**Background**
People who grill at home want to roast a whole chicken upright, so that steam from beer, wine or stock keeps the meat moist while the skin crisps all round. We need an upright chicken roaster pan: a grill pan that carries the bird over a small store of liquid, with vegetables round it. Between roasts the pan should also serve alone for grilling vegetables.

**Goals**
- Take birds of 1.2 to 2.5 kg. The smallest admits 58 mm at the tip of its support and 70 mm at its mouth. At least 70 mm of support should be inside the bird.
- Hold 160 ml of liquid to the brim; the cook fills it halfway. The same place must take a standard 66 mm drinks can.
- Carry 1.5 kg of vegetables on a clear floor ring at least 70 mm wide. Fat drains through at least 10% of the floor, but 12 mm dice stay in.
- Keep the largest bird standing at a tilt of 15 degrees, with its centre of gravity 150 mm above the grate.
- Come apart for washing without tools, with at most 25 N at the fingers. The liquid's holder must not rattle.
- Be carried fully loaded in two gloved hands, with 18 mm of finger room.

**Constraints**
- At most 380 mm wide over everything, 145 mm high without the bird, and 0.85 kg.
- Stands on grates with gaps up to 25 mm; nothing may project below the floor.
- Roasts at 180 to 230 °C, with spells at 300 °C when dry. Food contact, salt, acid and dishwashers.
- 50,000 a year, from a sheet-metal maker with its own presses. It can wrap blanks of up to 200 mm into tubes, but cannot expand a tube's end.

The designer's answer:

**What has to stand up, and on what**

The load is a 25 N bird high above a small base, plus 15 N of vegetables. At 15 degrees a centre of gravity 150 mm up moves 150 × tan 15° = 40 mm sideways. The pan's floor can easily be wider than that. The thing under the bird cannot, so the joint between it and the pan is the real problem.

First, what goes into the bird. A drinks can as the only support is 66 mm across, and the smallest bird admits 58 mm. A closed 58 mm tube could hold the liquid itself, but would not take the can. So I separate the jobs: a low, wide cup for liquid or can, and a slimmer open tube standing in it that leads steam into the bird.

The cup is 77 mm across and 46.5 mm tall, in 0.6 mm sheet. Its 75.8 mm bore clears the can by 4.9 mm a side. It holds about 188 ml, after what the raised floor described below takes away.

The tube is a cone, 51 mm across at the top, so that the cooked bird slides off. It rises 80 mm above the cup's rim, where it is 62 mm across. Its foot is limited by the maker: a 64.5 mm foot needs a blank about 199 mm long, just within the 200 mm limit. To fit the cup's bore the foot would have to be 75 mm, or about 230 mm of blank, and the shop cannot expand a tube's end. I therefore weld a drawn skirt, 75 mm across and 30 mm high, to the cone's foot. It has 0.4 mm of play a side and its lower edge stands in the cup's corner radius, which centres it. The cone can lean 2.5 degrees at most before the skirt meets the bore on both sides. Four 4 mm ports low in the skirt keep the liquid level inside and out.

**Holding the cup down**

A loose cup of this size stands on a ring of about 35 mm radius and topples at atan(35/150) = 13 degrees. With the cone's lean adding some 7 mm to the 40 mm, a loose cup would have to be about 100 mm across, which takes some 12 mm off the floor ring all round. Welding the cup in would stop the pan from serving alone. A screw through the cup's bottom is one more place to leak. I choose a twist lock that leaves the cup unpierced.

The pan's middle is pressed up 5.6 mm into a seat with flanks 30 degrees from the axis. The cup's floor is raised 6 mm to nest over it, with 0.3 mm of play a side. Under the cup sits a 40 mm lock plate of 0.8 mm sheet, whose two tabs step down to outward feet. They drop through wide entries in the seat, and a clockwise turn of 26 degrees takes them 2.5 mm under the lips of two narrower tracks. The space over the feet is 1.0 mm and the seat 0.8 mm, so 0.2 mm is left to turn freely. The seat's height keeps the feet 4.6 mm above the grate, even with a bird on.

That 0.2 mm would rattle, and nothing yet stops the cup from turning back. Spring tongues cut in the pan would be exposed to scrubbing whenever the cup is off. I put the springs under the cup instead: two bows of 0.35 mm strip, fixed at both ends, with no free tip. A pip in the middle of each clicks 0.3 mm into a 2.1 mm hole in the seat. I estimate about 2.6 N from each, against about 2 N for the empty cup and cone, so they lift the cup until its feet bear. Pressed flat, strip and pip measure 0.75 mm, less than the lock plate, so the plate carries the bird.

**The pan and its handles**

The floor is flat out to a radius of 120 mm, which leaves 81 mm beside the cup. The wall flares 36 degrees from upright to a plain 300 mm rim. Five rings hold 120 holes of 8 mm, 120 × 50 mm² = 6,000 mm², or about 13% of the floor. The widest way through is a lock entry, 9.5 mm across its narrow direction, so 12 mm dice stay in even with the cup off.

I use 0.8 mm sheet. At 1.0 mm the pan alone gains about 130 g, which takes the whole to about 0.90 kg, over the limit.

Each handle is a loop of 5 mm rod with flattened ears, riveted outside the wall. Welding would soften the drawn wall just where it needs its hardness. A folding handle has a hinge that lets a loaded pan swing. Here the two rivets of a handle sit 57 degrees apart round the wall, so their axes differ and the loop cannot turn. Along the top of each grip, where heaped vegetables cannot hide it, "LIFT WITH BOTH HANDS" is etched.

**Materials and making**

Everything touches food or its juices, so it is all uncoated austenitic stainless: 304, with 301 for the springs. At 50,000 a year, press tools are justified.

- Pan: drawn with its seat in one stroke, then pierced, so the holes stay round. The wall's inside corner radius of 4.2 mm is about five thicknesses.
- Cup: its blank is about 145 mm, 1.9 times the punch, so one deep draw will do. A restrike sizes the bore and raises the floor.
- Cone: a flat sector, wrapped and butt welded. This wants one thickness and a straight taper.
- Skirt: drawn, trimmed at both ends and pierced, with a short neck in line with the cone for the weld.
- Lock plate and springs: progressive dies. The feet turn outward so that a laser reaches the whole seam.
- Handles: rod bent in one plane, then pressed flat and pierced at the ends. The words on the grips, in letters 2.5 mm high, are etched about 0.05 mm deep, as print would not last; they have no shape in the model.
- Rivets: bought, 4 × 8 mm, stainless, with a low 7 mm head that goes inside the pan.

**Assembly**

The handles are held on the wall and riveted from inside. The lock plate is laser welded all round under the cup, then the springs at their ends; the cup is passivated and leak tested, since that weld must not pierce it. Skirt and cone are butt welded and brushed. The cup is set over the seat, pressed down and turned until it clicks, and the cone is stood in it.

**Check against the brief**

- Bird fit: met; 51 mm at the tip, 62 mm at the cup's rim, 80 mm inside the bird.
- Liquid and can: met; 188 ml, and a 75.8 mm bore. The can takes the cone's place, as the cone's foot is only 63.3 mm inside, and it is too wide for the smallest bird.
- Floor: met; 81 mm clear, 13% open, 9.5 mm at the widest opening.
- Tilt of 15 degrees: met by geometry on the cone. The load moves about 47 mm with the lean included, inside the floor's 120 mm, and the feet hold the cup. A trial with a bird should confirm it. On a can it stays open: the can may lean about 20 degrees before the cup's wall stops it. It needs a ring to steady it, unless the buyer wants no bird on a can; that is still to be asked.
- Release force: to be tested. Climbing out of its hole raises a pip's force to about 3.7 N, which at 45 degrees and friction of 0.3 needs 6.9 N; two at 25.5 mm make 0.35 N m, and the feet add about 0.05. That is about 10 N at the cup's wall.
- Rattle: to be tested, as it rests on the estimated spring force. The cone itself stands loose, held by its weight.
- Finger room: met only over the middle 68 mm of the grip; 19 mm at its centre, but 13 mm where the legs meet the bends. Four gloved fingers take more width, so the grip must be made longer before release. Handle legs of 18 mm would leave only 16 mm. Legs of 22 mm set each grip 3 mm further out, which leaves 1 mm at the centre for errors in bending, but they load the wall about 8% harder at the rivets; the peaks given below include this.
- Two-handed carrying: to be tested. Each ear puts about 12 N × 41 mm into a 0.8 mm wall. I estimate local peaks of 160 to 275 MPa, which hot annealed 304 would not stand; the design relies on the wall's hardening in the draw. Lifted full by one handle, the wall would bend and could drop the hot bird and its fat. A stronger wall would not stop the pan from tipping in one hand, so the etched words at each handle call for both. The pan must still be carried hot and full in two hands, without a lasting bend in the wall, before it is sold.
- Size and mass: met; 348 mm wide, 128 mm high, about 0.77 kg.
- Grate: met; the flat floor bridges the gaps and nothing projects below it.
- Heat and washing: to be tested. 304 suits the heat and the dishwasher, but salt can collect in the laps under the ears and the springs. For the 301 springs, spells at 300 °C exceed that grade's usual 250 °C and may cost some force. What remains must be worked out against the 2 N of cup and cone, or the springs changed to a grade for 300 °C, such as 17-7 PH. The etched words must stay legible through heat and scouring.

design.py (build123d, millimetres) builds the pieces and their assembly, and ends with product, the parts list, where each made piece names the folder of its shop programs. Its other words: bodies: what moves as one, the first standing still; joins: how the copies of a body hold; joints: a tree, each at 0 in the pose drawn; after: joints that move first; holds_by: the pair that keeps a setting, or hand, or load; loose: taken away before the rest moves; stops: copies that meet at the end of a range; followers: pushed along until they touch; order: each copy with the way it comes from, and how far; show: about six seconds of the product at work; set: formed after fitting; comes_out: pulls right out; limbs: a latch, tab or flap that bends as part of its piece; carries: the load of its use; yearly: how many are made in a year; spec: the ratings, loads, sizes and flows of such a product; turn: leaves its place by turning.

FILE: design.py
"""Upright chicken roaster: a perforated grill pan, a twist-lock cup and a steam cone, all of stainless steel."""

from math import atan2, cos, degrees, radians, sin, sqrt, tan

from build123d import *


# Pan
PAN_T = 0.8  # the draw hardens the wall that carries the rivets
RIM_D, FLOOR_R, PAN_H, FLARE, PAN_CORNER = 300, 122.5, 38.5, 36, 5
HOLE_D, HOLE_PHASE = 8, 58
RINGS = {49: 16, 64: 20, 79: 24, 94: 28, 109: 32}  # radius: number of holes
SEAT_R, SEAT_H, SEAT_SLOPE, SEAT_CORNER = 29.5, 5.6, 30, 3  # the raised middle centres the cup and keeps its feet off the table

# Cup
SHEET_T = 0.6
CUP_D, CUP_H, CUP_CORNER = 77, 46.5, 3  # the bore clears a 66 mm drinks can
CUP_GAP, SEAT_PLAY = 0.4, 0.3  # pressed down: over the pan's floor, and a side between the seat and the hollow under the cup

# Cone, and the skirt that fits the cup's bore and keeps it upright
CONE_TOP_D, CONE_H = 51, 95
CONE_FOOT_D = 64.5  # inside the cup, where the skirt is welded on
SEAM_GAP, SEAM_ANGLE = 0.1, 120  # the butt seam is welded shut and drawn as a hairline
SKIRT_H, SKIRT_PLAY = 30, 0.4  # the play is a side
NECK_H, SHOULDER_H, SHOULDER_CORNER = 3, 9, 3  # from the weld
PORT_D, PORT_H, PORTS = 4, 4, 4  # low in the skirt, they keep the liquid at one level
SKIRT_R = CUP_D / 2 - SHEET_T - SKIRT_PLAY

# Twist lock: the cup is pressed down and turned, and two feet hook under the seat
PLATE_D, PLATE_T, TAB_W, LEG_SLOPE = 40, 0.8, 12, 45
FOOT_R, FOOT_CORNER = 26.5, 1
LOCK_PLAY = 0.2  # the click springs lift the empty cup by this until its feet bear; a bird presses the plate down on the seat
LOCK_ANGLE, TWIST, TRACK_R, ENTRY_PLAY, PUNCH_CORNER = 25, 26, 24, 1.5, 0.5
LEG_H = LOCK_PLAY + PAN_T + PLATE_T
TWIST_STOP = TWIST + degrees(ENTRY_PLAY / FOOT_R)

# Click springs: two bows of spring strip beside the lock plate press their pips into holes in the seat; the cup's floor stops their travel
SPRING_R, SPRING_ARC, SPRING_W, SPRING_T = 25, 140, 5, 0.35
BOW_ROOT, BOW_CORNER, BOW_FREE = 12, 2, 3  # each bow is bent so many degrees further than it sits
PIP_D, PIP_H, PIP_R, CLICK_DEPTH = 1.5, 0.4, 25.5, 0.3  # strip and pip together are thinner than the lock plate
CLICK_D, CLICK_ANGLE = PIP_D + 2 * CLICK_DEPTH, LOCK_ANGLE + 90
BOW_H = PLATE_T + LOCK_PLAY + CLICK_DEPTH - PIP_H - SPRING_T  # from the cup's floor, at the pip
BOW_SLOPE = degrees(atan2(BOW_H, PIP_R - BOW_ROOT))

# Heights over the table
PLATE_Z = SEAT_H + PAN_T + LOCK_PLAY
CUP_Z = PAN_T + CUP_GAP + LOCK_PLAY
SKIRT_Z = CUP_Z + CUP_CORNER - sqrt(SKIRT_PLAY * (2 * (CUP_CORNER - SHEET_T) - SKIRT_PLAY))  # the skirt stands in the cup's corner, which centres it
CONE_Z = SKIRT_Z + SKIRT_H

# Handles
ROD_D, HANDLE_TILT, SIDES = 5, 14, (0, 180)
EAR_T, EAR_W, EAR_BLEND = 0.4 * ROD_D, 1.96 * ROD_D, 1.2 * ROD_D  # the rod pressed flat
EAR_L, EAR_TIP, SHANK_L = 13, 6, 20  # the flat, its hole and the first bend, from the rod's end
BEND_R, LEG_L, LEG_SPLAY, GRIP_SWEEP = 20, 22, 35, 12  # the legs leave 19 mm between rim and grip for gloved fingers

# Rivets
RIVET_D, HEAD_D, HEAD_H, TAIL_D, TAIL_H = 4, 7, 1.2, 6.3, 2
RIVET_Z, RIVET_ANGLE = 33, 28.5
RIVET_HOLE_D = RIVET_D + 0.2  # the set shank swells to fill it
GRIP = PAN_T + EAR_T

# The rivets' places on the outside of the wall, z pointing out of the pan
WALL = Pos(FLOOR_R + RIVET_Z * tan(radians(FLARE)), 0, RIVET_Z) * Rot(Y=90 + FLARE)
RIVETS = [Rot(Z=side + way * RIVET_ANGLE) * WALL for side in SIDES for way in (-1, 1)]

# A handle lies in a tilted plane through its rod's axis at both rivets; EAR is the wall as that plane sees it
ROD_AT = (RIVETS[0] * Pos(Z=ROD_D / 2)).position
HANDLE_AT = Pos(ROD_AT.X, 0, ROD_AT.Z) * Rot(Y=-HANDLE_TILT)
EAR = Plane(HANDLE_AT.inverse() * RIVETS[0])
EAR = Plane(EAR.origin, x_dir=Vector(0, 0, 1).cross(EAR.z_dir), z_dir=EAR.z_dir)

# The click springs' places under the cup's floor, z pointing down
SPRINGS = [Pos(Z=PLATE_Z + PLATE_T) * Rot(Z=CLICK_ANGLE + side) * Rot(X=180) for side in SIDES]

# Half sections from the axis to the rim; the hollow under the cup follows the seat's flank
FLANK = tan(radians(SEAT_SLOPE))
HOLLOW_H = PLATE_Z + PLATE_T - CUP_Z
HOLLOW_R = SEAT_R + PAN_T / cos(radians(SEAT_SLOPE)) + SEAT_PLAY - (PAN_T + PLATE_T) * FLANK
PAN_OUTSIDE = [(0, SEAT_H), (SEAT_R, SEAT_H), (SEAT_R + SEAT_H * FLANK, 0), (FLOOR_R, 0), (FLOOR_R + PAN_H * tan(radians(FLARE)), PAN_H)]
PAN_CORNERS = [SEAT_CORNER, SEAT_CORNER, PAN_CORNER]
CUP_OUTSIDE = [(0, HOLLOW_H), (HOLLOW_R, HOLLOW_H), (HOLLOW_R + HOLLOW_H * FLANK, 0), (CUP_D / 2, 0), (CUP_D / 2, CUP_H)]
SKIRT_OUTSIDE = [(CONE_FOOT_D / 2, 0), (CONE_FOOT_D / 2, NECK_H), (SKIRT_R, SHOULDER_H), (SKIRT_R, SKIRT_H)]  # as it lies in the die, neck down
PORT_PLACES = [place * Pos(Z=SKIRT_H - PORT_H) * Rot(Y=90) for place in PolarLocations(SKIRT_R, PORTS)]


def wall_section(outside, corner, thickness):
    """The section of a formed sheet, from the line of one of its faces."""
    with BuildSketch() as section:
        with BuildLine():
            FilletPolyline(outside, radius=corner)
            offset(amount=thickness, side=Side.LEFT, kind=Kind.INTERSECTION)
        make_face()
    return section.sketch


def lock_slot():
    """A wide entry for the foot and a track for its leg."""
    with BuildSketch() as entry:
        with Locations(Rot(Z=LOCK_ANGLE + TWIST)):
            Rectangle(2 * FOOT_R, TAB_W + 2 * ENTRY_PLAY, align=(Align.MIN, Align.CENTER))
        Circle(FOOT_R + ENTRY_PLAY, mode=Mode.INTERSECT)
    with BuildSketch() as slot:
        Circle(TRACK_R)
        split(bisect_by=Plane.XZ.rotated((0, 0, LOCK_ANGLE)).offset(TAB_W / 2), keep=Keep.BOTTOM)
        split(bisect_by=Plane.XZ.rotated((0, 0, LOCK_ANGLE + TWIST)), keep=Keep.TOP)
        add(entry.sketch)
        Circle(PLATE_D / 2 - ENTRY_PLAY, mode=Mode.SUBTRACT)
        fillet(slot.vertices(), PUNCH_CORNER)
    return slot.sketch


def floor_openings():
    """Drain holes, and the lock's slots and click holes."""
    slot = lock_slot()
    with BuildSketch() as openings:
        for radius, count in RINGS.items():
            with PolarLocations(radius, count, HOLE_PHASE + 180 / count):
                Circle(HOLE_D / 2)
        with PolarLocations(0, 2):
            add(slot)
        with PolarLocations(PIP_R, 2, CLICK_ANGLE):
            Circle(CLICK_D / 2)
    return openings.sketch


def make_pan():
    with BuildPart() as pan:
        with BuildSketch(Plane.XZ):
            add(wall_section(PAN_OUTSIDE, PAN_CORNERS, PAN_T))
        revolve(axis=Axis.Z)
        Cylinder(RIM_D / 2, 2 * PAN_H, mode=Mode.INTERSECT)  # the rim is trimmed blunt
        extrude(floor_openings(), amount=2 * SEAT_H, dir=(0, 0, 1), mode=Mode.SUBTRACT)
        with Locations(RIVETS):
            Cylinder(RIVET_HOLE_D / 2, 4 * PAN_T, mode=Mode.SUBTRACT)
    return pan.part


def make_cup():
    with BuildPart() as cup:
        with BuildSketch(Plane.XZ):
            add(wall_section(CUP_OUTSIDE, CUP_CORNER, SHEET_T))
        revolve(axis=Axis.Z)
    return cup.part


def make_cone():
    foot, top = CONE_FOOT_D / 2, CONE_TOP_D / 2
    with BuildPart() as cone:
        with BuildSketch(Plane.XZ):
            Polygon((foot, 0), (top, CONE_H), (top - SHEET_T, CONE_H), (foot - SHEET_T, 0), align=None)
        revolve(axis=Axis.Z)
        Box(foot, SEAM_GAP, CONE_H, align=(Align.MIN, Align.CENTER, Align.MIN), mode=Mode.SUBTRACT)
    return cone.part


def make_skirt():
    """The cone's foot, a ring with a sloping shoulder."""
    with BuildPart() as skirt:
        with BuildSketch(Plane.XZ):
            add(wall_section(SKIRT_OUTSIDE, SHOULDER_CORNER, SHEET_T))
        revolve(axis=Axis.Z)
        with Locations(PORT_PLACES):
            Cylinder(PORT_D / 2, 4 * SHEET_T, mode=Mode.SUBTRACT)
    return skirt.part


def emboss(top_d, height):
    """A round boss with 45 degree flanks, standing on z = 0."""
    return Solid.make_cone(top_d / 2 + height, top_d / 2, height)


def make_lock_plate():
    """Contact disc with two tabs that step down to outward feet."""
    knee = PLATE_D / 2 + PLATE_T * tan(radians(LEG_SLOPE / 2))
    heel = knee + LEG_H / tan(radians(LEG_SLOPE))
    with BuildPart() as plate:
        with BuildSketch(Plane.XZ):
            add(wall_section([(0, 0), (knee, 0), (heel, -LEG_H), (FOOT_R, -LEG_H)], [PLATE_T, 2 * PLATE_T], PLATE_T))
        extrude(amount=TAB_W / 2, both=True)
        mirror(about=Plane.YZ)
        Cylinder(FOOT_R, 4 * LEG_H, mode=Mode.INTERSECT)
        fillet([edge for edge in plate.edges().filter_by(Axis.Z) if abs(edge.center().Y) > FOOT_CORNER], FOOT_CORNER)
        with BuildSketch():
            Circle(PLATE_D / 2)
        extrude(amount=PLATE_T)
    return plate.part


def spring_outline():
    with BuildSketch() as strip:
        SlotArc(Edge.make_circle(SPRING_R, start_angle=-SPRING_ARC / 2, end_angle=SPRING_ARC / 2), SPRING_W)
    return strip.sketch


def make_click_spring():
    """A bow with a pip in its middle; both ends lie flat and are welded to the cup, so there is no tip to snag."""
    reach = SPRING_R + SPRING_W
    with BuildPart() as spring:
        with BuildSketch(Plane.XZ):
            add(wall_section([(0, 0), (BOW_ROOT, 0), (reach, (reach - BOW_ROOT) * tan(radians(BOW_SLOPE)))], BOW_CORNER + SPRING_T, SPRING_T))
        extrude(amount=reach, both=True)
        extrude(spring_outline(), amount=reach, both=True, mode=Mode.INTERSECT)
        for z, mode in ((SPRING_T, Mode.ADD), (0, Mode.SUBTRACT)):
            with Locations(Pos(PIP_R, 0, BOW_H) * Rot(Y=-BOW_SLOPE) * Pos(Z=z)):
                add(emboss(PIP_D, PIP_H), mode=mode)
    return spring.part


def handle_line():
    """The rod's axis from one end to the middle of the grip: shank, bend, leg, bend, bow."""
    heading = degrees(atan2(EAR.x_dir.Y, EAR.x_dir.X))
    with BuildLine():
        shank = PolarLine(EAR.from_local_coords((-EAR_TIP, 0, ROD_D / 2)), SHANK_L, heading)
        root = JernArc(shank @ 1, shank % 1, BEND_R, LEG_SPLAY - heading)
        leg = PolarLine(root @ 1, LEG_L, LEG_SPLAY)
        corner = JernArc(leg @ 1, leg % 1, BEND_R, 90 - GRIP_SWEEP - LEG_SPLAY)
        bow = JernArc(corner @ 1, corner % 1, -(corner @ 1).Y / sin(radians(GRIP_SWEEP)), GRIP_SWEEP)
    return shank, root, leg, corner, bow


def make_handle():
    shank, *loop = handle_line()
    tip = Plane(shank @ 0, x_dir=EAR.y_dir, z_dir=EAR.x_dir)
    with BuildPart() as handle:
        with BuildSketch(tip) as flat:
            with Locations((0, (EAR_T - ROD_D) / 2)):
                Rectangle(EAR_W, EAR_T)
        extrude(amount=EAR_L)
        with BuildSketch(tip.offset(EAR_L)):
            add(flat.sketch_local)
        with BuildSketch(tip.offset(EAR_L + EAR_BLEND)):
            Circle(ROD_D / 2)
        loft()
        with BuildSketch(tip.offset(EAR_L + EAR_BLEND)):
            Circle(ROD_D / 2)
        sweep(path=Wire([shank.edge().trim((EAR_L + EAR_BLEND) / SHANK_L, 1), *(part.edge() for part in loop)]))
        with Locations(EAR):
            Cylinder(RIVET_HOLE_D / 2, 2 * ROD_D, mode=Mode.SUBTRACT)
        mirror(about=Plane.XZ)
    return handle.part


def make_rivet():
    """As set: the domed head bears inside the wall, the flat tail on the ear."""
    with BuildPart() as rivet:
        with BuildSketch(Plane.XZ):
            with BuildLine():
                dome = TangentArc((0, -HEAD_H), (HEAD_D / 2, 0), tangent=(1, 0))
                Polyline(dome @ 1, (RIVET_D / 2, 0), (RIVET_D / 2, GRIP), (TAIL_D / 2, GRIP), (TAIL_D / 2, GRIP + TAIL_H), (0, GRIP + TAIL_H), dome @ 0)
            make_face()
        revolve(axis=Axis.Z)
        fillet(rivet.edges().sort_by(Axis.Z)[-1], TAIL_H / 3)
    return rivet.part


if __name__ == "__main__":
    handle, rivet, spring = make_handle(), make_rivet(), make_click_spring()
    assembly = Compound(children=[
        Location() * make_pan(),  # Pan-1
        *[Rot(Z=side) * HANDLE_AT * handle for side in SIDES],  # Handle
        *[place * Pos(Z=-PAN_T) * rivet for place in RIVETS],  # Rivet
        Pos(Z=PLATE_Z) * Rot(Z=LOCK_ANGLE) * make_lock_plate(),  # Lock plate-1
        *[place * spring for place in SPRINGS],  # Click spring
        Pos(Z=CUP_Z) * make_cup(),  # Cup-1
        Pos(Z=CONE_Z) * Rot(X=180) * make_skirt(),  # Skirt-1
        Pos(Z=CONE_Z) * Rot(Z=SEAM_ANGLE) * make_cone(),  # Cone-1
    ])

STEEL, SPRING_STEEL, UP, DOWN = "stainless steel 304", "stainless spring steel 301", [0, 0, 1], [0, 0, -1]
CUP_LIFT, CONE_LIFT = 30, 100
BIRD_N, VEGETABLES_N, OWN_N, KNOCK_N, PUSH_N, WRIST_NM = 25, 15, 7.5, 50, 20, 4
BOWS = {"rear bow": "Click spring-1", "front bow": "Click spring-2"}
product = {
    "name": "Upright chicken roaster",
    "yearly": 50000,
    "pieces": {
        "Pan": {"folder": "pan", "material": STEEL, "finish": "brushed stainless steel"},
        "Handle": {"folder": "handle", "material": STEEL, "finish": "polished stainless steel"},  # "LIFT WITH BOTH HANDS" is etched along the top of the grip
        "Rivet": {"bought": "solid rivet 4 x 8, oval head 7 x 1.2, stainless A2", "material": STEEL, "finish": "stainless steel", "set": True},
        "Lock plate": {"folder": "lock_plate", "material": STEEL, "finish": "stainless steel"},
        "Click spring": {"folder": "click_spring", "material": SPRING_STEEL, "finish": "stainless steel"},
        "Cup": {"folder": "cup", "material": STEEL, "finish": "brushed stainless steel"},
        "Cone": {"folder": "cone", "material": STEEL, "finish": "brushed stainless steel"},
        "Skirt": {"folder": "skirt", "material": STEEL, "finish": "brushed stainless steel"},
    },
    "bodies": {"pan": ["Pan-1"], "cup": ["Cup-1", "Lock plate-1", *BOWS.values()], "cone": ["Cone-1", "Skirt-1"]},
    "joins": [
        ["Lock plate-1", "Cup-1", "weld"],  # one closed laser seam round the disc's rim and across the tabs' roots seals the lap
        *[[copy, "Cup-1", "weld"] for copy in BOWS.values()],  # a laser seam round each end stops short of the bend, which keeps its temper
        ["Skirt-1", "Cone-1", "weld"],  # a laser butt weld all round, brushed flush
        *[[f"Rivet-{n + 1}", f"Handle-{n // 2 + 1}", "stake"] for n in range(len(RIVETS))],
    ],
    "joints": [
        {"name": "lock", "type": "turn-slide", "on": "pan", "moves": "cup", "at": [0, 0, PLATE_Z], "axis": UP,
         "range": {"turn": [0, TWIST_STOP], "slide": [-LOCK_PLAY, CUP_LIFT]}, "after": {"lock.turn": TWIST, "lock.slide": -LOCK_PLAY / 2}, "comes_out": True,
         "holds_by": ["rear bow", "Pan-1"]},  # both bows hold the turn and the feet the lift; once open, a hand holds the cup
        {"name": "cone", "type": "slide", "on": "cup", "moves": "cone", "at": [0, 0, SKIRT_Z], "axis": UP, "range": [0, CONE_LIFT], "loose": True},
    ],
    "limbs": [{"name": name, "of": copy, "at": list((place * Pos(BOW_ROOT, 0, SPRING_T / 2)).position), "axis": list(Plane(place).y_dir), "range": [0, BOW_SLOPE],
               "box": [[BOW_ROOT, -2 * SPRING_R, -SPRING_W], [2 * SPRING_R, 2 * SPRING_R, SPRING_W]]}
              for (name, copy), place in zip(BOWS.items(), SPRINGS)],
    "followers": [{"joint": name, "between": [name, "Pan-1"], "toward": -1} for name in BOWS],
    "stops": [{"joint": joint, "at": at, "between": ["Lock plate-1", "Pan-1"]} for joint, at in (("lock.turn", 0), ("lock.turn", TWIST_STOP), ("lock.slide", -LOCK_PLAY))],
    "carries": [{"on": ["Cone-1"], "newtons": BIRD_N}, {"on": ["Pan-1"], "newtons": VEGETABLES_N}],
    "spec": {
        "size": [350, RIM_D, 130],
        "grams": 770,
        "loads": [
            {"on": "Cone-1", "newtons": BIRD_N, "way": DOWN},
            {"on": "Pan-1", "newtons": BIRD_N + VEGETABLES_N, "way": DOWN},
            {"on": ["Handle-1", "Handle-2"], "newtons": BIRD_N + VEGETABLES_N + OWN_N, "way": UP},  # carried in both hands
            {"on": "Cone-1", "newtons": PUSH_N, "way": [0, 1, 0], "at": [0, -CONE_TOP_D / 2, CONE_Z + CONE_H]},
            {"on": "Cup-1", "newtons": KNOCK_N, "way": [0, 1, 0], "at": [0, -CUP_D / 2, CUP_Z + CUP_H]},
            {"joint": "lock.turn", "newton_metres": WRIST_NM},
        ],
        "flows": [{"of": "steam", "bar": 0, "in": [0, 0, CUP_Z + CUP_H / 2], "out": [0, 0, CONE_Z + CONE_H], "bore": 45}],
    },
    "order": [
        {"put": ["Pan-1"]},
        {"put": ["Handle-1"], "from": [1, 0, 0], "travel": 40},
        {"put": ["Handle-2"], "from": [-1, 0, 0], "travel": 40},
        *[{"put": [f"Rivet-{n}"], "from": list(-Plane(place).z_dir), "travel": 15} for n, place in enumerate(RIVETS, 1)],
        {"group": "cup", "steps": [{"put": ["Cup-1"]}, *[{"put": [copy], "from": DOWN, "travel": 10} for copy in ("Lock plate-1", *BOWS.values())]]},
        {"put": ["@cup"], "turn": {"at": [0, 0, 0], "axis": UP, "angle": TWIST}, "from": UP, "travel": 50},
        {"group": "cone", "steps": [{"put": ["Skirt-1"]}, {"put": ["Cone-1"], "from": UP, "travel": 10}]},
        {"put": ["@cone"], "from": UP, "travel": 60},
    ],
    "show": [{"move": {joint: to}, "seconds": 1} for joint, to in (
        ("cone", CONE_LIFT), ("lock.turn", TWIST), ("lock.slide", CUP_LIFT), ("lock.slide", 0), ("lock.turn", 0), ("cone", 0))],
}
